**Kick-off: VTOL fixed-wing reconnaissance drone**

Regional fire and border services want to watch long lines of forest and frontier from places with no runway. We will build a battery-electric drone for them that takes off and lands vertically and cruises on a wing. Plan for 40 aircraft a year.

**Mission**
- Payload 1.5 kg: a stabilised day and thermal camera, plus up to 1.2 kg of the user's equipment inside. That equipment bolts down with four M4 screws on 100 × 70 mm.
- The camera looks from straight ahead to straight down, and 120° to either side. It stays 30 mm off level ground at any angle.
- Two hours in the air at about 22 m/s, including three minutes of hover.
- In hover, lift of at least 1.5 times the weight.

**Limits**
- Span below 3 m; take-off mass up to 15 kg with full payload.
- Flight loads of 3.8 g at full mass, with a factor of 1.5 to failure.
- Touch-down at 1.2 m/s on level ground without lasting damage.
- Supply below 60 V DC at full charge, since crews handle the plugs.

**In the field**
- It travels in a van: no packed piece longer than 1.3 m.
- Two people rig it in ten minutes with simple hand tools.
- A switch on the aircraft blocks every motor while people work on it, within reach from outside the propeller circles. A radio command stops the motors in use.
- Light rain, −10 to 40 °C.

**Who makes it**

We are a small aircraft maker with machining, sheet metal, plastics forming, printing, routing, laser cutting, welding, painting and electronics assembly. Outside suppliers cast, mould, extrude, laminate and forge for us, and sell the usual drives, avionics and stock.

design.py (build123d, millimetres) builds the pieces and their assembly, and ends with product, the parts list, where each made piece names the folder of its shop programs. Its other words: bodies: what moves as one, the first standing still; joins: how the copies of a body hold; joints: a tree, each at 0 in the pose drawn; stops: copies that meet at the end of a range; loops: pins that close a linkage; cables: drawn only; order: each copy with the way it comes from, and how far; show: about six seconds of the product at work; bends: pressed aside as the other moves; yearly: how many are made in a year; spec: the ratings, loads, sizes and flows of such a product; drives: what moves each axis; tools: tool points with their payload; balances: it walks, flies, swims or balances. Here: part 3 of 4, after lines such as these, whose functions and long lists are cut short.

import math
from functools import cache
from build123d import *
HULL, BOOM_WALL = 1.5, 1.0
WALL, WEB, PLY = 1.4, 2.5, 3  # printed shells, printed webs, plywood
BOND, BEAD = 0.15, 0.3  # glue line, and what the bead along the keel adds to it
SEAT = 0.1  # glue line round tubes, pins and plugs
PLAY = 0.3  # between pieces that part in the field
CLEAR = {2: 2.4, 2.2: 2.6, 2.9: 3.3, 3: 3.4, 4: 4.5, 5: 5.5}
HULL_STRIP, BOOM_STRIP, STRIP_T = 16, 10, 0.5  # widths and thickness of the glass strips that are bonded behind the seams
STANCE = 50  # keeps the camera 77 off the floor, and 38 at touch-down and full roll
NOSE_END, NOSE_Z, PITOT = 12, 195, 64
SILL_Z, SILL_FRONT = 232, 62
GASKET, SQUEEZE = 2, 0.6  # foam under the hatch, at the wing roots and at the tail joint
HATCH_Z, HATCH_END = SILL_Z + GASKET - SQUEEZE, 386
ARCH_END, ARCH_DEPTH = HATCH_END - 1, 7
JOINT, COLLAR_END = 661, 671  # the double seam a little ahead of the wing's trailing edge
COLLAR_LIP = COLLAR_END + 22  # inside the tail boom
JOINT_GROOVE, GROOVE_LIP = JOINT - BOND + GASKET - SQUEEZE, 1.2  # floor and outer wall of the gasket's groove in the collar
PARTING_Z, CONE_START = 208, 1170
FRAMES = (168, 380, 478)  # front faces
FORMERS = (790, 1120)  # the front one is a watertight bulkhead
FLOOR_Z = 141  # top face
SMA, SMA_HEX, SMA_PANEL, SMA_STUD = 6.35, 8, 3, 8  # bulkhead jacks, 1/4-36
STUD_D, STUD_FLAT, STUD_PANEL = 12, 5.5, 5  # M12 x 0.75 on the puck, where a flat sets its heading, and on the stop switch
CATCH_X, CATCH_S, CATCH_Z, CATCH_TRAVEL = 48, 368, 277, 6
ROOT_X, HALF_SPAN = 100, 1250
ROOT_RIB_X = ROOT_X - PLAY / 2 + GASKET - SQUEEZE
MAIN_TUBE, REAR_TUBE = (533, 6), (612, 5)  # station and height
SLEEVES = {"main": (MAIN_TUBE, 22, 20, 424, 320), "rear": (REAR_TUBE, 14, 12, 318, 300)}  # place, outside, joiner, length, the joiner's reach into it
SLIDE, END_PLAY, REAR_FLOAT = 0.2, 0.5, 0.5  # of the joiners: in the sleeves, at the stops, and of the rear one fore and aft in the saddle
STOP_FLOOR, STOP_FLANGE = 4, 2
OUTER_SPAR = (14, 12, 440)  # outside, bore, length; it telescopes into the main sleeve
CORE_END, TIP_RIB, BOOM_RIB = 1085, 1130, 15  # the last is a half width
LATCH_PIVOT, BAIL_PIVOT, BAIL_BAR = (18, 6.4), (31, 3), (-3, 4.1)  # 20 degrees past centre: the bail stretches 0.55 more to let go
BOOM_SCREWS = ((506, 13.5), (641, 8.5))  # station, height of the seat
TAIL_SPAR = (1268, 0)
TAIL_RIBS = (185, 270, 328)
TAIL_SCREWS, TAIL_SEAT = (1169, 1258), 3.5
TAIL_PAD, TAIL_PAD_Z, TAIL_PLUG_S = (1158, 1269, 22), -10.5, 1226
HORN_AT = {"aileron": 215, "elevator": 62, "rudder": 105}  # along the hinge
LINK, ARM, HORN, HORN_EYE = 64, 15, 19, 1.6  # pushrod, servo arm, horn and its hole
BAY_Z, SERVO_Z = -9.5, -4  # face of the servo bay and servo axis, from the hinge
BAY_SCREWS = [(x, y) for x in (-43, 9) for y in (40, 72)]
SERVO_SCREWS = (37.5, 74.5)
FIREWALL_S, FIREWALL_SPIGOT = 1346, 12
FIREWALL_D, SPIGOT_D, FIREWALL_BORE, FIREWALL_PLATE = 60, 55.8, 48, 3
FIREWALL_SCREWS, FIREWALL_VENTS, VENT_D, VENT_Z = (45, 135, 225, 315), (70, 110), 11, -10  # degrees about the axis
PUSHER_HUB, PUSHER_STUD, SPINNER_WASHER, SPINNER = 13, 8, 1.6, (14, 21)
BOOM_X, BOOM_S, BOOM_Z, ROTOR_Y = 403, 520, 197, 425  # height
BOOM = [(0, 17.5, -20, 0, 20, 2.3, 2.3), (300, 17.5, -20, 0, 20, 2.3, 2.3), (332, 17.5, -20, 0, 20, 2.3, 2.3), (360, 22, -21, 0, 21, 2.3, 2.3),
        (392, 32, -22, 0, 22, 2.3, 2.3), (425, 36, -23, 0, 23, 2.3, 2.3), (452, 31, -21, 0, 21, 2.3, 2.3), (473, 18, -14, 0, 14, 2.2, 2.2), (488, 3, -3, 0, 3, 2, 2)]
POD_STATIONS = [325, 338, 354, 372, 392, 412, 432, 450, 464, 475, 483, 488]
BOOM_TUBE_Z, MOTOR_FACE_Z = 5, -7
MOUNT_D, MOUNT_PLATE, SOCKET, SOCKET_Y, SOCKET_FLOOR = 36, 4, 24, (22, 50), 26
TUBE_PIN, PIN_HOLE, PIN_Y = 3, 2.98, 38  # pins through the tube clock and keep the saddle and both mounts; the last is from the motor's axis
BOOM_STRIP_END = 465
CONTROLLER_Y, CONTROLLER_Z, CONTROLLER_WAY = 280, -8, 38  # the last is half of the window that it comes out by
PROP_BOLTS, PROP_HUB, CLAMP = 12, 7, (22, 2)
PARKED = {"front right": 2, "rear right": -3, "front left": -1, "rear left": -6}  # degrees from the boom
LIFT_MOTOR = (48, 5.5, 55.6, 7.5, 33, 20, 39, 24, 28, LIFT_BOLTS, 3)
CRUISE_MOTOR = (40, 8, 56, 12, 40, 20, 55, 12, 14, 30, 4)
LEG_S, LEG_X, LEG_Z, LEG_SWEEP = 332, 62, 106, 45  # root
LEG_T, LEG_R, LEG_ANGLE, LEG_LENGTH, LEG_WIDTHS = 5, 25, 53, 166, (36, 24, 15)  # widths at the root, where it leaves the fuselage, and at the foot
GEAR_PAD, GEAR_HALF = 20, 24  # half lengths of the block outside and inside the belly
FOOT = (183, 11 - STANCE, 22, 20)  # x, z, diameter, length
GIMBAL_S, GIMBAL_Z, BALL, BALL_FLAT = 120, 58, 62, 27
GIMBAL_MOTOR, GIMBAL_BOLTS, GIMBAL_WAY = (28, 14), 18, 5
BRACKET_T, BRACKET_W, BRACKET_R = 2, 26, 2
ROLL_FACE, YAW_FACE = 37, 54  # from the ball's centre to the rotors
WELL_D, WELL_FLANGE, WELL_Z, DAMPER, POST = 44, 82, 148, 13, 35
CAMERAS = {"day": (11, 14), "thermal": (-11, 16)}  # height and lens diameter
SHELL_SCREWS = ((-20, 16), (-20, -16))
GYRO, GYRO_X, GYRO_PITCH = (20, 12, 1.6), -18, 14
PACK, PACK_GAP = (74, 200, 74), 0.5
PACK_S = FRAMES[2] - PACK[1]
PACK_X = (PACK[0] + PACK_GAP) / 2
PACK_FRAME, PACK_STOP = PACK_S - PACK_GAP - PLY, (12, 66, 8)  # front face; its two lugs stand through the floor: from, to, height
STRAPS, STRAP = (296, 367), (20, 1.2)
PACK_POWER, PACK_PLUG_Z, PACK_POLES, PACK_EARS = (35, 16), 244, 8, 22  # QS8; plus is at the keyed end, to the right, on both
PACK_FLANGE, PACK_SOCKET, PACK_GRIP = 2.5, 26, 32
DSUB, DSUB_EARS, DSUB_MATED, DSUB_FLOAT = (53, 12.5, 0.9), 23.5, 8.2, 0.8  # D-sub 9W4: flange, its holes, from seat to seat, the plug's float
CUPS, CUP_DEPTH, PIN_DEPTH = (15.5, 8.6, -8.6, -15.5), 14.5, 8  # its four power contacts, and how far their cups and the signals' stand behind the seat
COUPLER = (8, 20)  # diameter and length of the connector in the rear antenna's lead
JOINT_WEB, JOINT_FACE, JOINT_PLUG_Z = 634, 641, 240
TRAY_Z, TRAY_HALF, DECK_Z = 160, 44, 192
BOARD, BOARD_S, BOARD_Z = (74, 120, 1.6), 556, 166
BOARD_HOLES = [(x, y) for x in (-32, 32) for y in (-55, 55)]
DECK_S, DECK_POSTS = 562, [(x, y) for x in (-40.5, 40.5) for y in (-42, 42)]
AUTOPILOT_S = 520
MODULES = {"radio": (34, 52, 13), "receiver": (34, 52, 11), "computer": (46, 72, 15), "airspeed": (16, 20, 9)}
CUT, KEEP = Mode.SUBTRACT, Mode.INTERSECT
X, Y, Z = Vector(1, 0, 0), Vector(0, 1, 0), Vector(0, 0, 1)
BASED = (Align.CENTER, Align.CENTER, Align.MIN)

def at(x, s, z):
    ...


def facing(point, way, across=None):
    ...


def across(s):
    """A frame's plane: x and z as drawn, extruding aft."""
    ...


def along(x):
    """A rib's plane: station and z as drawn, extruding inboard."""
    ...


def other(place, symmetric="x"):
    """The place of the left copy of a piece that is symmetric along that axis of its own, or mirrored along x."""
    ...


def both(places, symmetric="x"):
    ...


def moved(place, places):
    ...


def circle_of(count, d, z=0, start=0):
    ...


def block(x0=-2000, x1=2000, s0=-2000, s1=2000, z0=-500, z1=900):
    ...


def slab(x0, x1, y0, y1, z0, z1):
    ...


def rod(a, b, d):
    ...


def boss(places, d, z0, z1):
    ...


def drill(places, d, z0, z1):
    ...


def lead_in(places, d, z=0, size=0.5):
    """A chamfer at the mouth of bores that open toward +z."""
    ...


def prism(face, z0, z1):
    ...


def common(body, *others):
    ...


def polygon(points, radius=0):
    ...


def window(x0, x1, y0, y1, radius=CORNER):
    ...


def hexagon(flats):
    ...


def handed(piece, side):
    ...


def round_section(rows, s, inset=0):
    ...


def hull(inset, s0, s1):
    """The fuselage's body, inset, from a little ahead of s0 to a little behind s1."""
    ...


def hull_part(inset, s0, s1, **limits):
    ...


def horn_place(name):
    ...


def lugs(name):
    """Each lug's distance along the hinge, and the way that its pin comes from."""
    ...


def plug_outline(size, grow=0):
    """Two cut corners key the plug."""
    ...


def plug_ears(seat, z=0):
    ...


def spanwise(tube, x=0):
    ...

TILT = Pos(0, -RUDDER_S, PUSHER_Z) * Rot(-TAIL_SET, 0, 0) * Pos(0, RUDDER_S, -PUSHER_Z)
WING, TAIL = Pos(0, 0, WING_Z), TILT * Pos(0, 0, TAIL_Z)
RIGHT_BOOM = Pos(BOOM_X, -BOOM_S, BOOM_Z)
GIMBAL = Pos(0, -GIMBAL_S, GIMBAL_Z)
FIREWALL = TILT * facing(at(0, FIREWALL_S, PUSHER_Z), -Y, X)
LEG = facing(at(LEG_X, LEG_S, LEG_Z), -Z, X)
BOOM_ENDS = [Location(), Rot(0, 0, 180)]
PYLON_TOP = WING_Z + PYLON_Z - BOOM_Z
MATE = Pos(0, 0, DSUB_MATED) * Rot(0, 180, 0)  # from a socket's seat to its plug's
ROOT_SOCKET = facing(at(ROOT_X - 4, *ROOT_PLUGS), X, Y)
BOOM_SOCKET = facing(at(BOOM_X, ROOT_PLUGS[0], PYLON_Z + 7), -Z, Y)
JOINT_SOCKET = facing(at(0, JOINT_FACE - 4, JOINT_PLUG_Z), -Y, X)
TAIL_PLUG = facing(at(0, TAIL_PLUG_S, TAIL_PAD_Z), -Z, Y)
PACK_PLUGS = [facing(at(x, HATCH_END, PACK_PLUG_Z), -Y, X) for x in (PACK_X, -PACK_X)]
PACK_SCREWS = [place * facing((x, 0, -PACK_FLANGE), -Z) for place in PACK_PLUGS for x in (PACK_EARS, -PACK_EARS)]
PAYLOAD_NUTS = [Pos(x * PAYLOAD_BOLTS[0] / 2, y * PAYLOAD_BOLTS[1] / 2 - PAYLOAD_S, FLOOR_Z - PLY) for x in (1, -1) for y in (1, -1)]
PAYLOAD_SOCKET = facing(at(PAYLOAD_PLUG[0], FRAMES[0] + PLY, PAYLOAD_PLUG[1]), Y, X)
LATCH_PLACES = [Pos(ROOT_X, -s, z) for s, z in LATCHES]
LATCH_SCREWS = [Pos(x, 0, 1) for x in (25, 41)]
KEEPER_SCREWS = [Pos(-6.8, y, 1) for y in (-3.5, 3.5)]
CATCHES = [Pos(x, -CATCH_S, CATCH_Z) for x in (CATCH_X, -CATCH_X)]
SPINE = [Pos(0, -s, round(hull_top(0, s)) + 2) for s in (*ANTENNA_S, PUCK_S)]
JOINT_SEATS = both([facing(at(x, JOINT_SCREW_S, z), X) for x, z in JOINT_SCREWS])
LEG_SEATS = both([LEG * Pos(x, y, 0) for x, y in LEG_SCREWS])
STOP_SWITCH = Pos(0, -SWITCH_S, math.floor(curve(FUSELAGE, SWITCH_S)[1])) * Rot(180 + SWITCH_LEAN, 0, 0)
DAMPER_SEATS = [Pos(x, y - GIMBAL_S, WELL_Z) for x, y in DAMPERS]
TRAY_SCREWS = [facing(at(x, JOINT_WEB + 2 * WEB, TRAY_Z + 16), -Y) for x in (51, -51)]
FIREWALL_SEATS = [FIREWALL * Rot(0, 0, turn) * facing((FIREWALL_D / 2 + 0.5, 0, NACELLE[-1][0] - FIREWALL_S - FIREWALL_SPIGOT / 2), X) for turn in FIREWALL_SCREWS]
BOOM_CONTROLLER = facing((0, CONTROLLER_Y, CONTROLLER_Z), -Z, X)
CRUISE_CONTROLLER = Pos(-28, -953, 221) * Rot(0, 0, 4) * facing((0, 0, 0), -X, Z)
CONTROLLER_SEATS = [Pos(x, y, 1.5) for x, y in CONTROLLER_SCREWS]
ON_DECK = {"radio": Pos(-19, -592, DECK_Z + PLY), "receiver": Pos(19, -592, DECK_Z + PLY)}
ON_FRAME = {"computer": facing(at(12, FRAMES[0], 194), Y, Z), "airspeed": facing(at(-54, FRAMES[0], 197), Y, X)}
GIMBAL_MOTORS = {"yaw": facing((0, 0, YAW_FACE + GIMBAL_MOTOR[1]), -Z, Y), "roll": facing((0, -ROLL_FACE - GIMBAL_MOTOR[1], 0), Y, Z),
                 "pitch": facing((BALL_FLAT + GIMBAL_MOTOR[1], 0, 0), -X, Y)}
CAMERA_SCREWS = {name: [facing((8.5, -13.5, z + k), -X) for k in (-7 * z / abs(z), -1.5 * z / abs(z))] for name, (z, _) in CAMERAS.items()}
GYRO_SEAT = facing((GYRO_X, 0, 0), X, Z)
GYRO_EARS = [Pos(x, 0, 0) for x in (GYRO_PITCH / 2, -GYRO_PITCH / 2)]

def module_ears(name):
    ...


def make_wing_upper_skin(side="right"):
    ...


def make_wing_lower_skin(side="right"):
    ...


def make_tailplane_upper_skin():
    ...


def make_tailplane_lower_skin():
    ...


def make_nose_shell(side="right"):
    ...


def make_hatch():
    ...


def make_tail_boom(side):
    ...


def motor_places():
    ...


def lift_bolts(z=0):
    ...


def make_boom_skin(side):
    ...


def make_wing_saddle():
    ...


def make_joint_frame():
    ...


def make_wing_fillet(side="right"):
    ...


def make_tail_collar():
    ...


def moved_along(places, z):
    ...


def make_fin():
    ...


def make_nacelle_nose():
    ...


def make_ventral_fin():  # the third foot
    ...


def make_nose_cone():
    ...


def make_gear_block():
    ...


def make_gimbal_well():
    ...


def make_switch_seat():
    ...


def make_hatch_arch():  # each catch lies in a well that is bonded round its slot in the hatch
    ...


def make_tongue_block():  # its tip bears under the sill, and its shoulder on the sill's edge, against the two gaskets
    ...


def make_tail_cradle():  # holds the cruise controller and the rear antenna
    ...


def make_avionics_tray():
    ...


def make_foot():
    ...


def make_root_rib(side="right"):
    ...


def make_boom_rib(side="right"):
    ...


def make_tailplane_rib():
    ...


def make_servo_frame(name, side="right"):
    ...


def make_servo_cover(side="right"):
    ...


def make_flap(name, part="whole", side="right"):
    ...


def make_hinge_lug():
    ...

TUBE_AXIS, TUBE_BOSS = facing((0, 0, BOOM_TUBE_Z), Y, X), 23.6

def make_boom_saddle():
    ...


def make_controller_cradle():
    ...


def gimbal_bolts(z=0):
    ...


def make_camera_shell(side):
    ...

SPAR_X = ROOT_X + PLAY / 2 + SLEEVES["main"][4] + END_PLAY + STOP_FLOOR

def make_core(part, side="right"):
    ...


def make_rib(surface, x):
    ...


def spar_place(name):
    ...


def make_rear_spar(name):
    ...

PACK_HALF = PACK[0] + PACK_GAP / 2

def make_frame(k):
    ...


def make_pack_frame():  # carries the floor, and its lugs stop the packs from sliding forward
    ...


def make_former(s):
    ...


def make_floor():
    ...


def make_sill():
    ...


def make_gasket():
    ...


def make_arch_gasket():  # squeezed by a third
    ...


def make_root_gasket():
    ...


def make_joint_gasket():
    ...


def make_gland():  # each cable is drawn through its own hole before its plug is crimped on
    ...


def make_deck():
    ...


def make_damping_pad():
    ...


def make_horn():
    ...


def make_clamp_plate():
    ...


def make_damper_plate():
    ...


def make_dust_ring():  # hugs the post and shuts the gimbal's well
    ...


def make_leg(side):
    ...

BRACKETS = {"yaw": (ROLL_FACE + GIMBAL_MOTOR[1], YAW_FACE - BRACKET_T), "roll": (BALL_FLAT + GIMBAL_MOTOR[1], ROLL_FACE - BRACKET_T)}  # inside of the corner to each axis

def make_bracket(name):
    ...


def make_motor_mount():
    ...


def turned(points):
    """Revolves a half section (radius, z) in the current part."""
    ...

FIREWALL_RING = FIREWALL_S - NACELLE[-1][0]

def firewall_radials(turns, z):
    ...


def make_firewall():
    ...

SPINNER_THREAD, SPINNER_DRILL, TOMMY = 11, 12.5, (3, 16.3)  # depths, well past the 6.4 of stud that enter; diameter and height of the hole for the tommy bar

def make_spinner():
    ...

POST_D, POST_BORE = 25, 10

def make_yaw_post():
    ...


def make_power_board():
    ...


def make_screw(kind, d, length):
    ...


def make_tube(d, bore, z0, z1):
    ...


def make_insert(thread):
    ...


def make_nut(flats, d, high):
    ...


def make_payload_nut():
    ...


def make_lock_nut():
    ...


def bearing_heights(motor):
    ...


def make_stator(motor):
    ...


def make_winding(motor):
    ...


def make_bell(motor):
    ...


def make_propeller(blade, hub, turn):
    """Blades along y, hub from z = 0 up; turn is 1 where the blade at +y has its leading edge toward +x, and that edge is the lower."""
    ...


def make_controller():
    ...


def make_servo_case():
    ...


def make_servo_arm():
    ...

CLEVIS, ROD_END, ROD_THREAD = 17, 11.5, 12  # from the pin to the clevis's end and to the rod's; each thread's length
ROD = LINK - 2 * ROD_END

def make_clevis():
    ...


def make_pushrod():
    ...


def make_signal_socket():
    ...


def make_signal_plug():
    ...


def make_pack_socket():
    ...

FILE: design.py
def make_pack_plug():
    with BuildPart() as plug:
        add(prism(plug_outline(PACK_POWER), -PACK_FLANGE - PACK_GRIP, -PACK_FLANGE))
        add(prism(plug_outline(PACK_POWER, -1.49), -PACK_FLANGE, 13.5))  # it grips
        chamfer(plug.edges().group_by(Axis.Z)[-1], 0.8)
        with Locations(*((0, 0, -PACK_GRIP + 4 * k) for k in range(5))), GridLocations(1, PACK_POWER[1], 1, 2):
            Box(20, 2, 2, mode=CUT)  # ribs for finger and thumb
    return plug.part


def d_outline(long, wide):
    taper = wide * math.tan(math.radians(10))
    return polygon([(-long / 2, wide / 2), (taper - long / 2, -wide / 2), (long / 2 - taper, -wide / 2), (long / 2, wide / 2)], wide / 3)


def make_dsub(kind):
    """The flange lies on z = 0; the plug's shell goes over the socket's nose."""
    long, wide, thick = DSUB
    with BuildPart() as half:
        add(prism(window(-long / 2, long / 2, -wide / 2, wide / 2, 1), 0, thick))
        add(prism(d_outline(40, 9.6), -4.5, 0))
        boss([Pos(x, 0, 0) for x in CUPS], 5, -CUP_DEPTH, 0)
        add(slab(-4, 4, -2, 2, -PIN_DEPTH, 0))
        add(prism(d_outline(*{"socket": (39.4, 7.9), "plug": (40.8, 9.2)}[kind]), thick, thick + 6))
        if kind == "plug":
            add(prism(d_outline(40, 8.4), thick, thick + 6), mode=CUT)
        drill(plug_ears(Location()), CLEAR[2.2], 0, thick)
    return half.part


def make_connector(d, length):
    with BuildPart() as connector:
        Cylinder(d / 2, length, align=BASED)
        chamfer(connector.edges().filter_by(GeomType.CIRCLE), 0.8)
        revolve(Plane.XZ * window(d / 2 - 0.5, d, length / 2 - 0.3, length / 2 + 0.3, 0), Axis.Z, mode=CUT)  # where it parts
    return connector.part


def make_latch_base():
    x, z = LATCH_PIVOT
    with BuildPart() as base:
        add([slab(x - 3, 46, -6, 6, 0, 1), slab(36, 42, -7.2, 7.2, 0, 1)])  # the shut lever rests on the wide part
        add([slab(x - 3, x + 3, y, y + 1, 0, z + 1.8) for y in (-6, 5)])
        add(rod((x, -8, z), (x, 8, z), 2.5))
        drill(LATCH_SCREWS, CLEAR[2.2], -1, 0)
    return base.part


def make_latch_lever():
    x, z = LATCH_PIVOT
    with BuildPart() as lever:
        with BuildSketch(Plane.XZ):
            Polygon((x, z - 2.8), (x + 6, 1), (42, 1), (50, z + 2), (50, z + 2.8), (x, z + 2.8), align=None)
            with Locations(LATCH_PIVOT):
                Circle(2.8)
                Circle(1.3, mode=CUT)
            with Locations(BAIL_PIVOT):
                Circle(1.15, mode=CUT)
        extrude(amount=7.2, both=True)
        add([slab(0, 55, -6.2, 6.2, 0, z + 1.9), slab(0, x + 4.5, -6.2, 6.2, 0, 20)], mode=CUT)
        drill(LATCH_SCREWS, 6, 0, 20)
    return lever.part


def make_latch_bail():
    """Each leg runs through a trunnion; a coil spring behind it and a lock nut set the pull, 60 N for both, and take up 1.5 either way."""
    (x0, z0), (x1, z1) = BAIL_PIVOT, BAIL_BAR
    reach = math.hypot(x0 - x1, z0 - z1)
    legs = [facing((0, y, 0), X) for y in (10, -10)]
    with BuildPart() as flat:
        with BuildLine() as path:
            FilletPolyline((19, 10), (-reach, 10), (-reach, -10), (19, -10), radius=2)
        with BuildSketch(Plane((19, 10, 0), z_dir=X)):
            Circle(1.1)
        sweep(path=path.line)
        boss(legs, 4, -2, 2)
        add([rod((0, 4.5 * way, 0), (0, 8.8 * way, 0), 2.2) for way in (1, -1)])
        for k in range(8):
            boss(legs, 4.4, 2.5 + 1.5 * k, 3.5 + 1.5 * k)
        add([leg * prism(hexagon(3.5), 14.5, 17) for leg in legs])
    with BuildPart() as bail:
        add(facing((x0, 0, z0), (z1 - z0, 0, x0 - x1), (x0 - x1, 0, z0 - z1)) * flat.part)
    return bail.part


def make_keeper():
    x, z = BAIL_BAR
    with BuildPart() as keeper:
        with BuildSketch(Plane.XZ):
            Polygon((-9.3, 0), (x + 2.3, 0), (x + 2.3, z + 2.3), (x - 0.6, z + 2.3), (x - 0.6, z + 1.3), (x + 1.1, z + 1.3), (x + 1.1, 1), (-9.3, 1), align=None)
        extrude(amount=6.5, both=True)
        drill(KEEPER_SCREWS, CLEAR[2.2], -1, 0)
    return keeper.part


def make_keel_strip(end):  # bonded into the right shell first, it is the joggle for the left
    s0, s1 = {"front": (GIMBAL_S + WELL_FLANGE / 2, LEG_S - GEAR_HALF), "rear": (LEG_S + GEAR_HALF, JOINT_WEB)}[end]
    with BuildPart() as strip:
        add(hull_part(HULL + BOND, s0 + PLAY, s1 - PLAY, x0=-HULL_STRIP / 2, x1=HULL_STRIP / 2, z1=NOSE_Z))
        add(hull(HULL + BOND + STRIP_T, s0, s1), mode=CUT)
    return strip.part


def seam_band(s0, s1, grow=0):
    return block(s0=s0, s1=s1, z0=PARTING_Z - HULL_STRIP / 2 - grow, z1=PARTING_Z + HULL_STRIP / 2 + grow)


def make_seam_strip(end, side):  # in the tail boom; the formers stand between their ends
    s0, s1 = {"front": (COLLAR_LIP, FORMERS[0]), "rear": (FORMERS[0] + PLY, FORMERS[1])}[end]
    with BuildPart() as strip:
        add(common(hull(HULL + BOND, s0, s1), seam_band(s0 + PLAY, s1 - PLAY), handed(block(x0=0), side)))
        add(hull(HULL + BOND + STRIP_T, s0, s1), mode=CUT)
        add(CRUISE_CONTROLLER * slab(PARTING_Z - CRUISE_CONTROLLER.position.Z, 14, -CONTROLLER_WAY, CONTROLLER_WAY, 0, 30), mode=CUT)  # trimmed at the controller's window
    return strip.part


def boom_room(inset):
    stations = [*POD_STATIONS[:-1], POD_STATIONS[-1] - BOOM_WALL - BOND]
    with BuildPart() as body:
        add(Solid.extrude(Face(round_section(BOOM, stations[0], inset)), Y * 2 * stations[0]))
        with PolarLocations(0, 2):
            add(Solid.make_loft([round_section(BOOM, s, inset) for s in stations]))
    return body.part


def make_boom_strip():
    with BuildPart() as strip:
        add(common(boom_room(BOOM_WALL + BOND), slab(0, 40, -BOOM_STRIP_END, BOOM_STRIP_END, -BOOM_STRIP / 2, BOOM_STRIP / 2)))
        add(boom_room(BOOM_WALL + BOND + STRIP_T), mode=CUT)
    return strip.part


def make_catch_body():
    with BuildPart() as body:
        add(slab(-5, 5, -16, 11, -4, 4))
        add([rod((0, -17, 0), (0, 10, 0), 4.1), slab(-1.6, 1.6, -1.5, CATCH_TRAVEL + 1.5, 0, 5)], mode=CUT)
    return body.part


def make_catch_bolt():
    with BuildPart() as bolt:
        add(rod((0, CATCH_S - HATCH_END - 4.5, 0), (0, 3, 0), 4))
        chamfer(bolt.edges().filter_by(GeomType.CIRCLE).sort_by(Axis.Y)[0], 1.2)
        boss([Location()], 3, 0, 19)
    return bolt.part


def make_gimbal_stator():
    d, high = GIMBAL_MOTOR
    with BuildPart() as stator:
        turned([(3.55, 0), (d / 2, 0), (d / 2, 4), (d / 2 - 2.5, 4), (d / 2 - 2.5, high - 4.2), (3.55, high - 4.2)])
        drill(gimbal_bolts(), 2, 0, 4)
    return stator.part


def make_gimbal_rotor():
    d, high = GIMBAL_MOTOR
    with BuildPart() as rotor:
        turned([(GIMBAL_WAY / 2, 0.5), (3.5, 0.5), (3.5, high - 4.1), (d / 2 - 2.2, high - 4.1), (d / 2 - 2.2, 4.4), (d / 2, 4.4), (d / 2, high - 1), (d / 2 - 1, high), (GIMBAL_WAY / 2, high)])
        drill(gimbal_bolts(), 2, high - 3.7, high)
    return rotor.part


def make_camera(name):
    z, lens = CAMERAS[name]
    with BuildPart() as camera:
        add(slab(-10.5, 10.5, -10, 14, *sorted((math.copysign(0.3, z), z * 1.7))))
        add(slab(8.5, 10.5, -16.5, -10, *sorted((math.copysign(0.3, z), z * 1.15))))
        add(rod((0, 14, z * 0.8), (0, 24, z * 0.8), lens))
        add(rod((0, 23, z * 0.8), (0, 24, z * 0.8), lens - 3), mode=CUT)
        drill(CAMERA_SCREWS[name], CLEAR[2.2], -3, 1)
    return camera.part


def make_damper():
    with BuildPart() as damper:
        with BuildSketch(Plane.XZ):
            with BuildLine():
                Polyline((4, DAMPER - 3), (4, DAMPER), (1.5, DAMPER), (1.5, DAMPER - 4), (3.4, DAMPER - 4))
                ThreePointArc((3.4, DAMPER - 4), (5.2, 5.5), (3.4, 2))
                Polyline((3.4, 2), (0, 2), (0, -5), (1.5, -5), (1.5, 0), (4, 0), (4, 1))
                ThreePointArc((4, 1), (6.2, 5.5), (4, DAMPER - 3))
            make_face()
        revolve(axis=Axis.Z)
    return damper.part


def make_gyro():
    long, wide, thick = GYRO
    with BuildPart() as gyro:
        add([prism(window(-long / 2, long / 2, -wide / 2, wide / 2), 0, thick), slab(-2, 2, -5, -1, 0, thick + 1), slab(-4, 4, 1.5, 5.5, 0, thick + 3)])
        drill(GYRO_EARS, CLEAR[2.2], 0, thick)
    return gyro.part


def make_grommet():
    with BuildPart() as grommet:
        turned([(4, 1), (6.5, 1), (6.5, 0), (POST_BORE / 2 - SEAT, 0), (POST_BORE / 2 - SEAT, -5), (4, -5)])
    return grommet.part


def make_module(name):
    width, length, high = MODULES[name]
    with BuildPart() as module:
        add(prism(window(-width / 2, width / 2, -length / 2, length / 2), 0, high))
        add(prism(window(-5, 5, -length / 2 - 8, length / 2 + 8, 3), 0, 2))
        drill(module_ears(name), CLEAR[3], 0, 2)
        add(slab(-width / 4, width / 4, length / 2 - 8, length / 2 - 3, high - 4, high), mode=CUT)  # its keyed socket
        for k in range(int(width / 5) - 1):
            add(slab(4.5 - width / 2 + 5 * k, 6.5 - width / 2 + 5 * k, 3 - length / 2, length / 2 - 11, high - 2, high), mode=CUT)
    return module.part


def make_autopilot():
    with BuildPart() as autopilot:
        add(prism(window(-23, 23, -23, 23, 3), 0, 11))
        add(prism(window(-14, 14, -14, 14, 2), 11, 20))
        with Locations((0, 0, 7)), GridLocations(37, 11, 2, 4):
            Box(4, 8.5, 4, align=BASED, mode=CUT)  # keyed sockets
    return autopilot.part


def make_pack():
    with BuildPart() as pack:
        Box(*PACK, align=BASED)
        fillet(pack.edges(), 3)
    return pack.part


def make_strap():
    width, thick = STRAP
    with BuildPart() as strap:
        with BuildSketch(Plane.XZ):
            add(window(-PACK_HALF - thick, PACK_HALF + thick, -PLY - thick, PACK[2] + thick, 1.3))
            add(window(-PACK_HALF, PACK_HALF, -PLY, PACK[2], 0), mode=CUT)
        extrude(amount=width / 2, both=True)
    return strap.part


def make_dome(d, high):
    with BuildPart() as dome:
        Cylinder(d / 2, high, align=BASED)
        fillet(dome.edges().sort_by(Axis.Z)[-1], min(d / 3, high / 2))
    return dome.part


def make_antenna():
    with BuildPart() as antenna:
        add(make_dome(25, 44))
        drill([Location()], 11, 0, 2.2)  # over the jack's nut
        drill([Location()], SMA, 0, SMA_STUD + 1.5)
    return antenna.part

def make_jack():
    with BuildPart() as jack:
        boss([Location()], SMA, -SMA_PANEL, SMA_STUD)
        add(prism(hexagon(SMA_HEX), -SMA_PANEL - 3, -SMA_PANEL))
        boss([Location()], 4, -SMA_PANEL - 10, -SMA_PANEL)
    return jack.part


WHIP = Pos(0, 9, 12) * Rot(6, 15, 0)
STUD = STUD_PANEL + 4


def make_puck():
    with BuildPart() as puck:
        add(make_dome(36, 12))
        add(common(rod((0, 0, -STUD), (0, 0, 0), STUD_D), block(x1=STUD_FLAT)))
        drill([Location()], 7.5, -STUD, 2)  # for both leads
        drill([WHIP], 7 + SEAT, 0, 5)
        drill([WHIP], 6, -7, 0)
    return puck.part


def make_whip():
    with BuildPart() as whip:
        turned([(0, -6), (3, -6), (3, 0), (3.5, 0), (4.5, 1.5), (4.5, 20), (3, 24), (2.6, 66), (1.5, 68), (0, 68)])
    return whip.part


def make_pitot():
    with BuildPart() as pitot:
        turned([(1, -22), (3, -22), (3, 0), (3.5, 0), (3, 2), (3, PITOT - 14), (1.4, PITOT), (1, PITOT)])
    return pitot.part


def make_stop_switch():
    with BuildPart() as switch:
        turned([(0, -20), (5, -20), (5, -STUD), (STUD_D / 2, -STUD), (STUD_D / 2, 0), (7.5, 0), (7, 1.5), (4.5, 1.5), (4.5, 4), (0, 4)])
    return switch.part


# ================================================================ Places of the copies: right side first, front first
HOME, OVER, STANDING = Location(), Rot(180, 0, 0), Pos(0, 0, STANCE)
BOOMS = [RIGHT_BOOM, Pos(-BOOM_X, -BOOM_S, BOOM_Z)]
MOUNTS = [boom * motor for boom in BOOMS for motor in motor_places()]
LIFT_STATORS = [mount * Rot(0, 180, 0) for mount in MOUNTS]
LIFT_ROTORS = [stator * Rot(0, 0, -turn) for stator, turn in zip(LIFT_STATORS, PARKED.values())]
LIFT_HUBS = moved_along(LIFT_ROTORS, LIFT_MOTOR[6])
PUSHER_ROTOR = FIREWALL * Rot(0, 0, 90)
CRADLES = [boom * end for boom in BOOMS for end in BOOM_ENDS]
CONTROLLERS = [*(cradle * BOOM_CONTROLLER for cradle in CRADLES), CRUISE_CONTROLLER]
LATCH_SEATS = both(moved(WING, LATCH_PLACES), "y")
POWER_SOCKETS = [*both([WING * ROOT_SOCKET]), *both([WING * BOOM_SOCKET]), JOINT_SOCKET]  # the booms' are turned against each other, so that the booms can't be swapped
POWER_PLUGS = [seat * MATE for seat in POWER_SOCKETS]
TUBE_PINS = (0, ROTOR_Y - PIN_Y, PIN_Y - ROTOR_Y)
COAX_COUPLER = (at(0, JOINT - 8, JOINT_PLUG_Z + 22), -Y)
MODULE_PLACES = {**ON_DECK, **ON_FRAME}
MODULE_EARS = [place * ear for name, place in MODULE_PLACES.items() for ear in module_ears(name)]
AXES = {name: GIMBAL * place for name, place in GIMBAL_MOTORS.items()}
YAW_BRACKET = GIMBAL * facing((0, BRACKET_R - BRACKETS["yaw"][0], YAW_FACE), -Z, -Y)
ROLL_BRACKET = GIMBAL * facing((BRACKETS["roll"][0] - BRACKET_R, -ROLL_FACE, 0), Y, X)
SURFACES = {"right aileron": ("aileron", WING), "left aileron": ("aileron", WING), "right elevator": ("elevator", TAIL), "left elevator": ("elevator", TAIL), "rudder": ("rudder", HOME)}


def on_surface(surface, place, symmetric="x"):
    """A place that is given from a control surface's horn."""
    name, origin = SURFACES[surface]
    place = origin * horn_place(name) * place
    return other(place, symmetric) if surface.startswith("left") else place


def on_surfaces(places, symmetric="x"):
    return [on_surface(surface, place, symmetric) for surface in SURFACES for place in places]


def lug_places(surface, pins=False):
    name = SURFACES[surface][0]
    return [on_surface(surface, Pos(a - HORN_AT[name], 0, 0) * (facing((-9 * way, 0, 0), X * way) if pins else HOME)) for a, way in lugs(name)]


def rib_places(origin, x):
    return both([origin * along(x).location], "z")


def sleeve_places(name, x=0):
    return both([WING * spanwise(SLEEVES[name][0], ROOT_X + PLAY / 2 + x)])


def make_sleeve(name):
    _, d, joiner, length, _ = SLEEVES[name]
    return make_tube(d, joiner + SLIDE, 0, length)


def make_joiner(name):
    _, _, d, _, reach = SLEEVES[name]
    with BuildPart() as joiner:
        Cylinder(d / 2, 2 * (ROOT_X + reach))
        chamfer(joiner.edges().filter_by(GeomType.CIRCLE), 1.5, 0.6, reference=joiner.faces().filter_by(GeomType.CYLINDER)[0])
        drill([HOME], d - 2, -ROOT_X - reach, ROOT_X + reach)
    return joiner.part


def make_sleeve_stop(name):  # keeps the joiner in the middle; the main one is also the outer spar's socket
    _, d, joiner, length, reach = SLEEVES[name]
    deep = length - reach - END_PLAY
    with BuildPart() as stop:
        turned([(2, 0), (joiner / 2 - 0.5, 0), (joiner / 2, 0.5), (joiner / 2, deep), (d / 2, deep), (d / 2, deep + STOP_FLANGE), (2, deep + STOP_FLANGE)])
        if name == "main":
            drill([HOME], OUTER_SPAR[0] + 2 * SEAT, STOP_FLOOR, deep + STOP_FLANGE)
            lead_in([HOME], OUTER_SPAR[0] + 2 * SEAT, deep + STOP_FLANGE)
    return stop.part


def make_boom_tube():
    with BuildPart() as tube:
        add(TUBE_AXIS * make_tube(20, 18, SOCKET_FLOOR - ROTOR_Y, ROTOR_Y - SOCKET_FLOOR))
        drill([Pos(0, y, BOOM_TUBE_Z) for y in TUBE_PINS], TUBE_PIN + 0.05, -11, 11)
    return tube.part


def each(places, piece):
    return [place * piece for place in places]


if __name__ == "__main__":
    small, long_small = make_screw("TAPPING", 2.2, 6.5), make_screw("TAPPING", 2.2, 9.5)
    outer_ring, inner_ring = make_tube(13, 8.4, 0, 5), make_tube(8.2, 6, 0, 5)
    panel_nut = make_nut(14, STUD_D, 2.5)
    assembly = Compound(children=[
        HOME * make_nose_shell(),  # Nose shell right-1
        HOME * make_nose_shell("left"),  # Nose shell left-1
        HOME * make_nose_cone(),  # Nose cone-1
        facing(at(0, 0, NOSE_Z), Y) * make_pitot(),  # Pitot-1
        HOME * make_wing_saddle(),  # Wing saddle-1
        HOME * make_joint_frame(),  # Joint frame-1
        across(FRAMES[0]).location * make_frame(0),  # Nose frame-1
        across(FRAMES[1]).location * make_frame(1),  # Battery frame-1
        across(FRAMES[2]).location * make_frame(2),  # Wing frame-1
        across(PACK_FRAME).location * make_pack_frame(),  # Pack frame-1
        Pos(0, 0, FLOOR_Z - PLY) * make_floor(),  # Floor-1
        *each(PAYLOAD_NUTS, make_payload_nut()),  # Payload nut
        Pos(0, 0, SILL_Z - PLY) * make_sill(),  # Sill-1
        Pos(0, 0, SILL_Z) * make_gasket(),  # Hatch gasket-1
        HOME * make_hatch(),  # Hatch-1
        HOME * make_hatch_arch(),  # Hatch arch-1
        across(ARCH_END).location * make_arch_gasket(),  # Arch gasket-1
        HOME * make_tongue_block(),  # Tongue block-1
        *each(CATCHES, make_catch_body()),  # Catch body
        *each(CATCHES, make_catch_bolt()),  # Catch bolt
        HOME * make_gear_block(),  # Gear block-1
        LEG * make_leg("right"),  # Leg right-1
        other(LEG, "y") * make_leg("left"),  # Leg left-1
        *each(both([Pos(FOOT[0], LEG_SWEEP - LEG_S, FOOT[1])], "y"), make_foot()),  # Foot
        *each(LEG_SEATS, make_insert(5)),  # Leg insert
        *each(moved_along(LEG_SEATS, LEG_T), make_screw("ISO7380", 5, 16)),  # Leg screw
        HOME * make_keel_strip("front"),  # Front keel strip-1
        HOME * make_keel_strip("rear"),  # Rear keel strip-1
        HOME * make_switch_seat(),  # Switch seat-1
        STOP_SWITCH * make_stop_switch(),  # Stop switch-1
        STOP_SWITCH * Pos(0, 0, -STUD_PANEL) * OVER * panel_nut,  # Switch nut-1
        *each(SPINE[:2], make_jack()),  # Antenna jack
        *each(SPINE[:2], make_nut(SMA_HEX, SMA, 1.8)),  # Jack nut
        *each(SPINE[:2], make_antenna()),  # Satellite antenna
        SPINE[2] * make_puck(),  # Compass puck-1
        SPINE[2] * Pos(0, 0, -STUD_PANEL) * OVER * panel_nut,  # Puck nut-1
        SPINE[2] * WHIP * make_whip(),  # Radio whip-1
        *each([Pos(x, -PACK_S - PACK[1] / 2, FLOOR_Z) for x in (PACK_X, -PACK_X)], make_pack()),  # Battery pack
        *each([Pos(0, -s, FLOOR_Z) for s in STRAPS], make_strap()),  # Battery strap
        HOME * make_avionics_tray(),  # Avionics tray-1
        *each(TRAY_SCREWS, make_screw("TAPPING", 2.9, 9.5)),  # Tray screw
        Pos(0, -BOARD_S, BOARD_Z) * make_power_board(),  # Power board-1
        *each([Pos(x, y - BOARD_S, BOARD_Z + BOARD[2]) for x, y in BOARD_HOLES], make_screw("TAPPING", 2.9, 9.5)),  # Board screw
        Pos(0, 0, DECK_Z) * make_deck(),  # Avionics deck-1
        *each([Pos(x, y - DECK_S, DECK_Z + PLY) for x, y in DECK_POSTS], make_screw("TAPPING", 2.9, 9.5)),  # Deck screw
        Pos(0, -AUTOPILOT_S, DECK_Z + PLY) * make_damping_pad(),  # Damping pad-1
        Pos(0, -AUTOPILOT_S, DECK_Z + PLY + 3) * make_autopilot(),  # Flight controller-1
        ON_DECK["radio"] * make_module("radio"),  # Data radio-1
        ON_DECK["receiver"] * make_module("receiver"),  # Satellite receiver-1
        ON_FRAME["computer"] * make_module("computer"),  # Vision computer-1
        ON_FRAME["airspeed"] * make_module("airspeed"),  # Airspeed sensor-1
        *each(moved_along(MODULE_EARS, 2), make_screw("ISO7380", 3, 10)),  # Module screw
        *each([ear * Pos(0, 0, -PLY) * OVER for ear in MODULE_EARS], make_lock_nut()),  # Module nut
        *each(POWER_SOCKETS, make_dsub("socket")),  # Power socket
        *each(POWER_PLUGS, make_dsub("plug")),  # Power plug
        *each([ear for seat in POWER_SOCKETS for ear in plug_ears(seat, DSUB[2])], long_small),  # Socket screw
        *each([ear for seat in POWER_PLUGS for ear in plug_ears(seat, DSUB[2])], long_small),  # Plug screw
        *each(PACK_PLUGS, make_pack_socket()),  # Pack socket
        *each(PACK_SCREWS, make_screw("TAPPING", 2.9, 13)),  # Pack socket screw
        *each(PACK_PLUGS, make_pack_plug()),  # Pack plug
        facing(*COAX_COUPLER) * make_connector(*COUPLER),  # Antenna coupler-1
        *each([TAIL * TAIL_PLUG, PAYLOAD_SOCKET], make_signal_socket()),  # Signal socket
        TAIL * TAIL_PLUG * make_signal_plug(),  # Signal plug-1
        HOME * make_gimbal_well(),  # Gimbal well-1
        *each(DAMPER_SEATS, make_insert(3)),  # Damper insert
        *each(DAMPER_SEATS, make_damper()),  # Gimbal damper
        Pos(0, -GIMBAL_S, WELL_Z + DAMPER) * make_damper_plate(),  # Damper plate-1
        Pos(0, -GIMBAL_S, WELL_Z + DAMPER + BRACKET_T) * make_grommet(),  # Grommet-1
        Pos(0, -GIMBAL_S, WELL_Z - 8) * make_dust_ring(),  # Dust ring-1
        *each(moved_along(DAMPER_SEATS, DAMPER + BRACKET_T), make_screw("ISO7380", 3, 5)),  # Damper screw
        AXES["yaw"] * Pos(0, 0, -POST) * make_yaw_post(),  # Yaw post-1
        *each([AXES["yaw"] * bolt * OVER for bolt in gimbal_bolts(-POST - BRACKET_T)], make_screw("ISO4762", 2, 40)),  # Post screw
        *each(AXES.values(), make_gimbal_stator()),  # Gimbal stator
        *each(AXES.values(), make_gimbal_rotor()),  # Gimbal rotor
        *each([AXES[name] * bolt * OVER for name in ("roll", "pitch") for bolt in gimbal_bolts(-BRACKET_T)], make_screw("ISO4762", 2, 5)),  # Gimbal stator screw
        *each([axis * bolt for axis in AXES.values() for bolt in gimbal_bolts(GIMBAL_MOTOR[1] + BRACKET_T)], make_screw("ISO4762", 2, 5)),  # Gimbal rotor screw
        YAW_BRACKET * make_bracket("yaw"),  # Yaw bracket-1
        ROLL_BRACKET * make_bracket("roll"),  # Roll bracket-1
        GIMBAL * make_camera_shell("right"),  # Camera shell right-1
        GIMBAL * make_camera_shell("left"),  # Camera shell left-1
        GIMBAL * make_camera("day"),  # Day camera-1
        GIMBAL * make_camera("thermal"),  # Thermal camera-1
        *each([GIMBAL * p for screws in CAMERA_SCREWS.values() for p in screws], small),  # Camera screw
        GIMBAL * GYRO_SEAT * make_gyro(),  # Camera gyro-1
        *each([GIMBAL * GYRO_SEAT * ear for ear in moved_along(GYRO_EARS, GYRO[2])], small),  # Gyro screw
        *each([GIMBAL * facing((-3, y, z), -X) for y, z in SHELL_SCREWS], long_small),  # Shell screw
        HOME * make_tail_collar(),  # Tail collar-1
        across(JOINT_GROOVE - GASKET).location * make_joint_gasket(),  # Joint gasket-1
        *each(moved_along(JOINT_SEATS, -10), make_insert(4)),  # Joint insert
        *each(JOINT_SEATS, make_screw("ISO7380", 4, 16)),  # Joint screw
        HOME * make_wing_fillet(),  # Wing fillet right-1
        HOME * make_wing_fillet("left"),  # Wing fillet left-1
        HOME * make_tail_boom(1),  # Tail boom top-1
        HOME * make_tail_boom(-1),  # Tail boom bottom-1
        HOME * make_seam_strip("front", "right"),  # Front seam strip right-1
        HOME * make_seam_strip("front", "left"),  # Front seam strip left-1
        HOME * make_seam_strip("rear", "right"),  # Rear seam strip right-1
        HOME * make_seam_strip("rear", "left"),  # Rear seam strip left-1
        across(FORMERS[0]).location * make_former(FORMERS[0]),  # Front former-1
        across(FORMERS[0] + PLY).location * make_gland(),  # Cable gland-1
        across(FORMERS[1]).location * make_former(FORMERS[1]),  # Rear former-1
        HOME * make_tail_cradle(),  # Tail cradle-1
        HOME * make_fin(),  # Fin-1
        TILT * make_nacelle_nose(),  # Nacelle nose-1
        HOME * make_ventral_fin(),  # Ventral fin-1
        HOME * make_flap("rudder"),  # Rudder-1
        FIREWALL * make_firewall(),  # Firewall-1
        *each(FIREWALL_SEATS, make_screw("ISO7380", 3, 6)),  # Firewall screw
        *each([FIREWALL * bolt * OVER for bolt in circle_of(4, CRUISE_MOTOR[9], -FIREWALL_PLATE, 45)], make_screw("ISO4762", 4, 8)),  # Cruise motor screw
        FIREWALL * make_stator(CRUISE_MOTOR),  # Cruise stator-1
        FIREWALL * make_winding(CRUISE_MOTOR),  # Cruise winding-1
        *each([FIREWALL * Pos(0, 0, z) for z in bearing_heights(CRUISE_MOTOR)], outer_ring),  # Cruise bearing outer ring
        *each([FIREWALL * Pos(0, 0, z) for z in bearing_heights(CRUISE_MOTOR)], inner_ring),  # Cruise bearing inner ring
        PUSHER_ROTOR * make_bell(CRUISE_MOTOR),  # Cruise bell-1
        PUSHER_ROTOR * Pos(0, 0, CRUISE_MOTOR[6]) * make_propeller("pusher", PUSHER_HUB, -1),  # Pusher propeller-1
        PUSHER_ROTOR * Pos(0, 0, CRUISE_MOTOR[6] + PUSHER_HUB) * make_tube(12, 6.4, 0, SPINNER_WASHER),  # Spinner washer-1
        PUSHER_ROTOR * Pos(0, 0, CRUISE_MOTOR[6] + PUSHER_HUB + SPINNER_WASHER) * make_spinner(),  # Spinner-1
        TAIL * make_tailplane_upper_skin(),  # Tailplane upper skin-1
        TAIL * make_tailplane_lower_skin(),  # Tailplane lower skin-1
        TAIL * make_tailplane_rib(),  # Tailplane centre rib-1
        TAIL * spanwise(TAIL_SPAR) * make_tube(6, 4, -TAIL_RIBS[1] - 3, TAIL_RIBS[1] + 3),  # Tailplane spar-1
        *each(rib_places(TAIL, TAIL_RIBS[0]), make_rib("tail", TAIL_RIBS[0])),  # Tail rib 1
        *each(rib_places(TAIL, TAIL_RIBS[1]), make_rib("tail", TAIL_RIBS[1])),  # Tail rib 2
        *each(rib_places(TAIL, TAIL_RIBS[2]), make_rib("tail", TAIL_RIBS[2])),  # Tail rib 3
        *each(both([TAIL * spar_place("elevator")], "z"), make_rear_spar("elevator")),  # Elevator spar
        TAIL * make_servo_frame("elevator"),  # Elevator servo frame right-1
        TAIL * make_servo_frame("elevator", "left"),  # Elevator servo frame left-1
        TAIL * make_flap("elevator"),  # Elevator right-1
        TAIL * make_flap("elevator", "whole", "left"),  # Elevator left-1
        *each([TAIL * Pos(0, -s, TAIL_PAD_Z) for s in TAIL_SCREWS], make_insert(4)),  # Tailplane insert
        *each([TAIL * Pos(0, -s, TAIL_SEAT) for s in TAIL_SCREWS], make_screw("ISO7380", 4, 20)),  # Tailplane screw
        WING * make_wing_upper_skin(),  # Wing upper skin right-1
        WING * make_wing_upper_skin("left"),  # Wing upper skin left-1
        WING * make_wing_lower_skin(),  # Wing lower skin right-1
        WING * make_wing_lower_skin("left"),  # Wing lower skin left-1
        WING * make_root_rib(),  # Root rib right-1
        WING * make_root_rib("left"),  # Root rib left-1
        *each(rib_places(WING, ROOT_RIB_X - GASKET / 2), make_root_gasket()),  # Root gasket
        WING * make_boom_rib(),  # Boom rib right-1
        WING * make_boom_rib("left"),  # Boom rib left-1
        WING * make_core("inner"),  # Inner core right-1
        WING * make_core("inner", "left"),  # Inner core left-1
        WING * make_core("outer"),  # Outer core right-1
        WING * make_core("outer", "left"),  # Outer core left-1
        *each(rib_places(WING, TIP_RIB), make_rib("wing", TIP_RIB)),  # Tip rib
        *each(both([WING * spar_place("aileron")], "z"), make_rear_spar("aileron")),  # Aileron spar
        *each(sleeve_places("main"), make_sleeve("main")),  # Main sleeve
        *each(sleeve_places("rear"), make_sleeve("rear")),  # Rear sleeve
        *each(sleeve_places("main", SLEEVES["main"][4] + END_PLAY), make_sleeve_stop("main")),  # Main sleeve stop
        *each(sleeve_places("rear", SLEEVES["rear"][4] + END_PLAY), make_sleeve_stop("rear")),  # Rear sleeve stop
        WING * spanwise(MAIN_TUBE) * make_joiner("main"),  # Main joiner-1
        WING * spanwise(REAR_TUBE) * make_joiner("rear"),  # Rear joiner-1
        *each(both([WING * spanwise(MAIN_TUBE, SPAR_X)]), make_tube(*OUTER_SPAR[:2], 0, OUTER_SPAR[2])),  # Outer spar
        WING * make_servo_frame("aileron"),  # Aileron servo frame right-1
        WING * make_servo_frame("aileron", "left"),  # Aileron servo frame left-1
        WING * make_flap("aileron", "inner"),  # Inner aileron right-1
        WING * make_flap("aileron", "inner", "left"),  # Inner aileron left-1
        WING * make_flap("aileron", "outer"),  # Outer aileron right-1
        WING * make_flap("aileron", "outer", "left"),  # Outer aileron left-1
        *each([place for surface in SURFACES for place in lug_places(surface)], make_hinge_lug()),  # Hinge lug
        *each([place for surface in SURFACES for place in lug_places(surface, True)], make_tube(2, 0, 0, 20)),  # Hinge pin
        *each(on_surfaces([Plane.YZ.location], "z"), make_horn()),  # Horn
        *each(on_surfaces([HOME])[::2], make_servo_cover()),  # Servo cover right
        *each(on_surfaces([HOME])[1::2], make_servo_cover("left")),  # Servo cover left
        *each(on_surfaces([Pos(x, y, BAY_Z - WALL) * OVER for x, y in BAY_SCREWS]), small),  # Cover screw
        *each(on_surfaces([Pos(0, 0, SERVO_Z)], "z"), make_servo_case()),  # Servo
        *each(on_surfaces([Pos(0, LINK, SERVO_Z)], "y"), make_servo_arm()),  # Servo arm
        *each(on_surfaces([facing((-11.5, y, SERVO_Z), X) for y in SERVO_SCREWS]), small),  # Servo screw
        *each(on_surfaces([facing((0, ROD_END, -HORN), Y, X)]), make_pushrod()),  # Pushrod
        *each(on_surfaces([facing((0, CLEVIS, -HORN), Y, X)]), make_nut(5.5, 3, 2.4)),  # Pushrod nut
        *each(on_surfaces([Pos(0, 0, -HORN), Pos(0, LINK, -HORN) * Rot(0, 0, 180)]), make_clevis()),  # Clevis
        *each(on_surfaces([facing((-3, y, -HORN), X) for y in (0, LINK)]), make_tube(1.5, 0, 0, 6)),  # Clevis pin
        *each(LATCH_SEATS, make_latch_base()),  # Latch base
        *each(LATCH_SEATS, make_latch_lever()),  # Latch lever
        *each(LATCH_SEATS, make_latch_bail()),  # Latch bail
        *each(LATCH_SEATS, make_keeper()),  # Latch keeper
        *each([seat * screw for seat in LATCH_SEATS for screw in LATCH_SCREWS], small),  # Latch screw
        *each([seat * screw for seat in LATCH_SEATS for screw in KEEPER_SCREWS], small),  # Keeper screw
        *each(BOOMS, make_boom_skin(1)),  # Boom top
        *each(BOOMS, make_boom_skin(-1)),  # Boom bottom
        *each(CRADLES, make_boom_strip()),  # Boom seam strip
        *each(BOOMS, make_boom_tube()),  # Boom tube
        *each([boom * Pos(0, y, MOTOR_FACE_Z) for boom in BOOMS for y in TUBE_PINS], make_tube(TUBE_PIN, 0, 0, SOCKET)),  # Tube pin
        *each(BOOMS, make_boom_saddle()),  # Boom saddle
        *each([boom * Pos(0, BOOM_S - s, PYLON_TOP) for boom in BOOMS for s, _ in BOOM_SCREWS], make_insert(5)),  # Boom insert
        *each(both([WING * Pos(BOOM_X, -BOOM_SCREWS[0][0], BOOM_SCREWS[0][1])]), make_screw("ISO7380", 5, 35)),  # Front boom screw
        *each(both([WING * Pos(BOOM_X, -BOOM_SCREWS[1][0], BOOM_SCREWS[1][1])]), make_screw("ISO7380", 5, 30)),  # Rear boom screw
        *each(CRADLES, make_controller_cradle()),  # Controller cradle
        *each(CONTROLLERS, make_controller()),  # Speed controller
        *each([place * seat for place in CONTROLLERS for seat in CONTROLLER_SEATS], small),  # Controller screw
        *each(MOUNTS, make_motor_mount()),  # Motor mount
        *each([mount * bolt for mount in MOUNTS for bolt in lift_bolts(MOUNT_PLATE)], make_screw("ISO4762", 3, 8)),  # Lift motor screw
        *each(LIFT_STATORS, make_stator(LIFT_MOTOR)),  # Lift stator
        *each(LIFT_STATORS, make_winding(LIFT_MOTOR)),  # Lift winding
        *each([stator * Pos(0, 0, z) for stator in LIFT_STATORS for z in bearing_heights(LIFT_MOTOR)], outer_ring),  # Lift bearing outer ring
        *each([stator * Pos(0, 0, z) for stator in LIFT_STATORS for z in bearing_heights(LIFT_MOTOR)], inner_ring),  # Lift bearing inner ring
        *each(LIFT_ROTORS, make_bell(LIFT_MOTOR)),  # Lift bell
        *each(LIFT_HUBS[::3], make_propeller("lift", PROP_HUB, 1)),  # Anticlockwise propeller
        *each(LIFT_HUBS[1:3], make_propeller("lift", PROP_HUB, -1)),  # Clockwise propeller
        *each(moved_along(LIFT_HUBS, PROP_HUB), make_clamp_plate()),  # Clamp plate
        *each([hub * bolt for hub in LIFT_HUBS for bolt in circle_of(2, PROP_BOLTS, PROP_HUB + CLAMP[1])], make_screw("ISO4762", 3, 14)),  # Propeller screw
    ])
    assembly.location = STANDING


# ================================================================ The product
WHITE, RAW, WOOD, BLACK = "white paint", "light grey plastic", "plywood", "black plastic"
STEEL, DARK, CARBON = "stainless steel", "blackened steel", "#1c1c1e plastic"


def made(material, finish, *names, **words):
    return {name: {"folder": name.lower().replace(" ", "_"), "material": material, "finish": finish, **words} for name in names}


def sided(*names):
    return [f"{name} {side}" for name in names for side in ("right", "left")]


def standard(size, finish, *names):
    return {name: {"bought": size, "finish": finish} for name in names}


def unit(title, finish, material, grams, threads=(), **words):
    return {"bought": title, "finish": finish, "material": material, "grams": grams, **({"threads": list(threads)} if threads else {}), **words}


def xyz(point):
    return [round(v, 4) for v in (point.position if isinstance(point, Location) else Vector(point))]


def spot(point):
    """Where a point of the airframe lies over the floor."""
    return xyz(Vector(xyz(point)) + STANDING.position)


def axis(place, way=Z):
    return xyz((place * Pos(way)).position - place.position)


def thread(d, pitch, place, z0, z1, male=False):
    return {"male": male, "d": d, "pitch": pitch, "from": xyz(place * Pos(0, 0, z0)), "to": xyz(place * Pos(0, 0, z1))}


LIFT = "brushless outrunner motor 55.6 x 39, 24N28P, 260 rpm/V, 12S 50.4 V 52 A"
CRUISE = "brushless outrunner motor 56 x 40 with knurled propeller seat, 12N14P, 220 rpm/V, 12S 50.4 V 35 A"
SERVO = "flat wing servo 7.4 V 1 A, steel gears 300:1, 0.8 N m"
DIRECT = "hollow-shaft gimbal motor 28 x 14 with encoder and driver, 12 V 0.6 A"
LATCH, CATCH = "stainless over-centre latch 50 mm with adjustable spring bail", "sprung hatch catch 4 mm"
ALUMINIUM = "aluminium 6061-T6"

PIECES = {
    **made("ASA", WHITE, *sided("Nose shell", "Wing upper skin", "Wing lower skin"), "Hatch", "Tail boom top", "Tail boom bottom", "Tailplane upper skin",
           "Tailplane lower skin", "Boom top", "Boom bottom"),
    **made("PA12", WHITE, "Nose cone", "Wing saddle", "Tail collar", "Fin", "Nacelle nose", "Ventral fin", "Rudder", "Gear block", "Foot", "Boom saddle", "Tailplane centre rib",
           *sided("Wing fillet", "Elevator", "Inner aileron", "Outer aileron", "Servo cover", "Root rib", "Boom rib")),
    **made("PA12", "white plastic", "Joint frame", "Gimbal well", "Switch seat", "Hinge lug", *sided("Aileron servo frame", "Elevator servo frame")),
    **made("PA12", RAW, "Hatch arch", "Tongue block", "Avionics tray", "Tail cradle", "Controller cradle", "Main sleeve stop", "Rear sleeve stop"),
    **made("PA12", "dark grey paint", *sided("Camera shell")),
    **made("plywood", WOOD, "Nose frame", "Battery frame", "Wing frame", "Floor", "Sill", "Avionics deck", "Front former", "Rear former", "Elevator spar", "Aileron spar",
           *(f"Tail rib {k + 1}" for k in range(len(TAIL_RIBS))), "Tip rib", "Pack frame"),
    **made("foam", "pale blue foam", *sided("Inner core", "Outer core")),  # rigid polyurethane
    **made("foam", "grey foam", "Hatch gasket", "Arch gasket", "Root gasket", "Joint gasket", "Cable gland", "Damping pad", "Dust ring"),
    **made("phenolic laminate", BLACK, "Horn"),
    **made("aluminium 7075-T6", WHITE, *sided("Leg")),
    **made(ALUMINIUM, "black anodised aluminium", "Motor mount", "Clamp plate", "Yaw post"),
    **made("aluminium 5052-H32", "black anodised aluminium", "Damper plate", "Yaw bracket", "Roll bracket"),
    **made(ALUMINIUM, "aluminium", "Firewall", threads=[thread(3, 0.5, p, -2, -6) for p in firewall_radials(FIREWALL_SCREWS, -FIREWALL_RING - FIREWALL_SPIGOT / 2)]),
    **made(ALUMINIUM, "aluminium", "Spinner", threads=[thread(6, 1, HOME, 0, SPINNER_THREAD)]),
    **made("FR4", "green", "Power board"),
    **standard("TAPPING 2.2x6.5", STEEL, "Camera screw", "Cover screw", "Servo screw", "Latch screw", "Keeper screw", "Controller screw", "Gyro screw"),
    **standard("TAPPING 2.2x9.5", STEEL, "Shell screw", "Socket screw", "Plug screw"),
    **standard("TAPPING 2.9x9.5", STEEL, "Board screw", "Tray screw", "Deck screw"),
    **standard("TAPPING 2.9x13", STEEL, "Pack socket screw"),
    **standard("ISO4762 M2x5", STEEL, "Gimbal stator screw", "Gimbal rotor screw"),
    **standard("ISO4762 M2x40", STEEL, "Post screw"),
    **standard("ISO4762 M3x8", DARK, "Lift motor screw"),
    **standard("ISO4762 M3x14", DARK, "Propeller screw"),
    **standard("ISO4762 M4x8", DARK, "Cruise motor screw"),
    **standard("ISO7380 M3x5", STEEL, "Damper screw"),
    **standard("ISO7380 M3x6", STEEL, "Firewall screw"),
    **standard("ISO7380 M3x10", STEEL, "Module screw"),
    **standard("ISO7380 M4x16", STEEL, "Joint screw"),
    **standard("ISO7380 M4x20", STEEL, "Tailplane screw"),
    **standard("ISO7380 M5x16", STEEL, "Leg screw"),
    **standard("ISO7380 M5x30", STEEL, "Rear boom screw"),
    **standard("ISO7380 M5x35", STEEL, "Front boom screw"),
    **standard("ISO10511 M3", STEEL, "Module nut"),
    **standard("ISO4032 M3", STEEL, "Pushrod nut"),
    **standard("ISO7089 M6", STEEL, "Spinner washer"),
    **standard("ISO2338 3x24", STEEL, "Tube pin"),
    **standard("ISO2338 2x20", STEEL, "Hinge pin"),
    **standard("ISO2338 1.5x6", STEEL, "Clevis pin"),
    **standard("INSERT M3x6", "brass", "Damper insert"),
    **standard("INSERT M4x8", "brass", "Joint insert", "Tailplane insert"),
    **standard("INSERT M5x10", "brass", "Leg insert", "Boom insert"),
    "Payload nut": unit("flanged captive nut M4 for 3 mm board", STEEL, "stainless steel 304", 1.2, [thread(4, 0.7, HOME, -1, PLY)]),
    **{name: unit(f"glass-fibre laminate strip {width} x {STRIP_T}, {length} long", "pale green plastic", "glass fibre", grams, flexible=True) for name, width, length, grams in (
        ("Front keel strip", HULL_STRIP, 147, 2.2), ("Rear keel strip", HULL_STRIP, 278, 4.1), ("Boom seam strip", BOOM_STRIP, 936, 8.6),
        *((name, HULL_STRIP, 97, 1.4) for name in sided("Front seam strip")), *((name, HULL_STRIP, 327, 4.7) for name in sided("Rear seam strip")))},
    "Main sleeve": unit("carbon fibre wing sleeve 22 x 20.2, sold matched to its joiner", CARBON, "carbon fibre", 39),
    "Rear sleeve": unit("carbon fibre wing sleeve 14 x 12.2, sold matched to its joiner", CARBON, "carbon fibre", 18),
    "Main joiner": unit("ground carbon fibre wing joiner 20 x 18, 840 long", CARBON, "carbon fibre", 78),
    "Rear joiner": unit("ground carbon fibre wing joiner 12 x 10, 800 long", CARBON, "carbon fibre", 43),
    "Outer spar": unit("carbon fibre tube 14 x 12, 440 long", CARBON, "carbon fibre", 28),
    "Boom tube": unit("carbon fibre tube 20 x 18, cut to 798 and cross-drilled in one plane", CARBON, "carbon fibre", 74),
    "Tailplane spar": unit("carbon fibre tube 6 x 4", CARBON, "carbon fibre", 13),
    "Pushrod": unit("steel turnbuckle M3 x 41", STEEL, "steel", 2.3, [thread(3, 0.5, HOME, 0, ROD_THREAD, True), thread(3, 0.5, HOME, ROD, ROD - ROD_THREAD, True)]),

    "Clevis": unit("aluminium clevis M3, sold in right- and left-hand pairs", "aluminium", ALUMINIUM, 0.8, [thread(3, 0.5, facing((0, 0, 0), Y), CLEVIS, 8.5)]),
    "Lift stator": unit(LIFT, "#2a2a2c paint", "steel", 72, [thread(3, 0.5, p, 0, LIFT_MOTOR[1]) for p in lift_bolts()]),
    "Lift winding": unit(LIFT, "copper", "copper", 55),
    "Lift bearing outer ring": unit(LIFT, "steel", "steel", 2),
    "Lift bearing inner ring": unit(LIFT, "steel", "steel", 1),
    "Lift bell": unit(LIFT, "#18181a paint", "steel", 82, [thread(3, 0.5, p, LIFT_MOTOR[6], LIFT_MOTOR[6] - 7) for p in circle_of(2, PROP_BOLTS)]),
    "Cruise stator": unit(CRUISE, "#2a2a2c paint", "steel", 95, [thread(4, 0.7, p, 0, CRUISE_MOTOR[1]) for p in circle_of(4, CRUISE_MOTOR[9], 0, 45)]),
    "Cruise winding": unit(CRUISE, "copper", "copper", 65),
    "Cruise bearing outer ring": unit(CRUISE, "steel", "steel", 2),
    "Cruise bearing inner ring": unit(CRUISE, "steel", "steel", 1),
    "Cruise bell": unit(CRUISE, "#18181a paint", "steel", 104, [thread(6, 1, Pos(0, 0, CRUISE_MOTOR[6] + PUSHER_HUB), -2, PUSHER_STUD, True)]),
    "Anticlockwise propeller": unit("carbon propeller 17.5 x 5.8, anticlockwise", CARBON, "carbon fibre", 30),
    "Clockwise propeller": unit("carbon propeller 17.5 x 5.8, clockwise", CARBON, "carbon fibre", 30),
    "Pusher propeller": unit("carbon pusher propeller 15.5 x 10", CARBON, "carbon fibre", 32),
    "Speed controller": unit("brushless speed controller 12S 50.4 V 80 A with heat sink and brake", "#242426 paint", ALUMINIUM, 42),
    "Servo": unit(SERVO, "#30343c paint", ALUMINIUM, 25),
    "Servo arm": unit(SERVO, "aluminium", ALUMINIUM, 3),
    "Gimbal stator": unit(DIRECT, "#2a2a2c paint", "steel", 16, [thread(2, 0.4, p, 0, 4) for p in gimbal_bolts()]),
    "Gimbal rotor": unit(DIRECT, "#18181a paint", "steel", 13, [thread(2, 0.4, p, GIMBAL_MOTOR[1], GIMBAL_MOTOR[1] - 3.7) for p in gimbal_bolts()]),
    "Day camera": unit("1080p camera module 12 V 2 W", BLACK, ALUMINIUM, 20),
    "Thermal camera": unit("640 x 512 thermal camera core 12 V 1.5 W", BLACK, ALUMINIUM, 24),
    "Camera gyro": unit("six-axis inertial sensor board for the gimbal 5 V", "green", "FR4", 1.5),
    # Four of them carry 0.23 kg at 21 Hz, a quarter of the rotors' speed in hover
    "Gimbal damper": unit("hollow silicone damping ball 12 x 13, 1 N/mm, M3 male and female", "black rubber", "silicone", 1.5,
                          [thread(3, 0.5, HOME, 0, -5, True), thread(3, 0.5, HOME, DAMPER, DAMPER - 4)]),
    "Grommet": unit("rubber cable grommet 10 x 8", "black rubber", "rubber", 0.3),
    "Latch base": unit(LATCH, STEEL, "stainless steel 304", 4),
    "Latch lever": unit(LATCH, STEEL, "stainless steel 304", 5),
    "Latch bail": unit(LATCH, STEEL, "stainless spring steel 301", 5, flexible=True),
    "Latch keeper": unit("stainless keeper for the latch", STEEL, "stainless steel 304", 1.5),
    "Catch body": unit(CATCH, BLACK, "PA6", 2.5),
    "Catch bolt": unit(CATCH, DARK, "steel", 3),
    "Pack socket": unit("QS8-size anti-spark panel socket 60 V 110 A, 200 A for 10 s", BLACK, "PA6", 20),
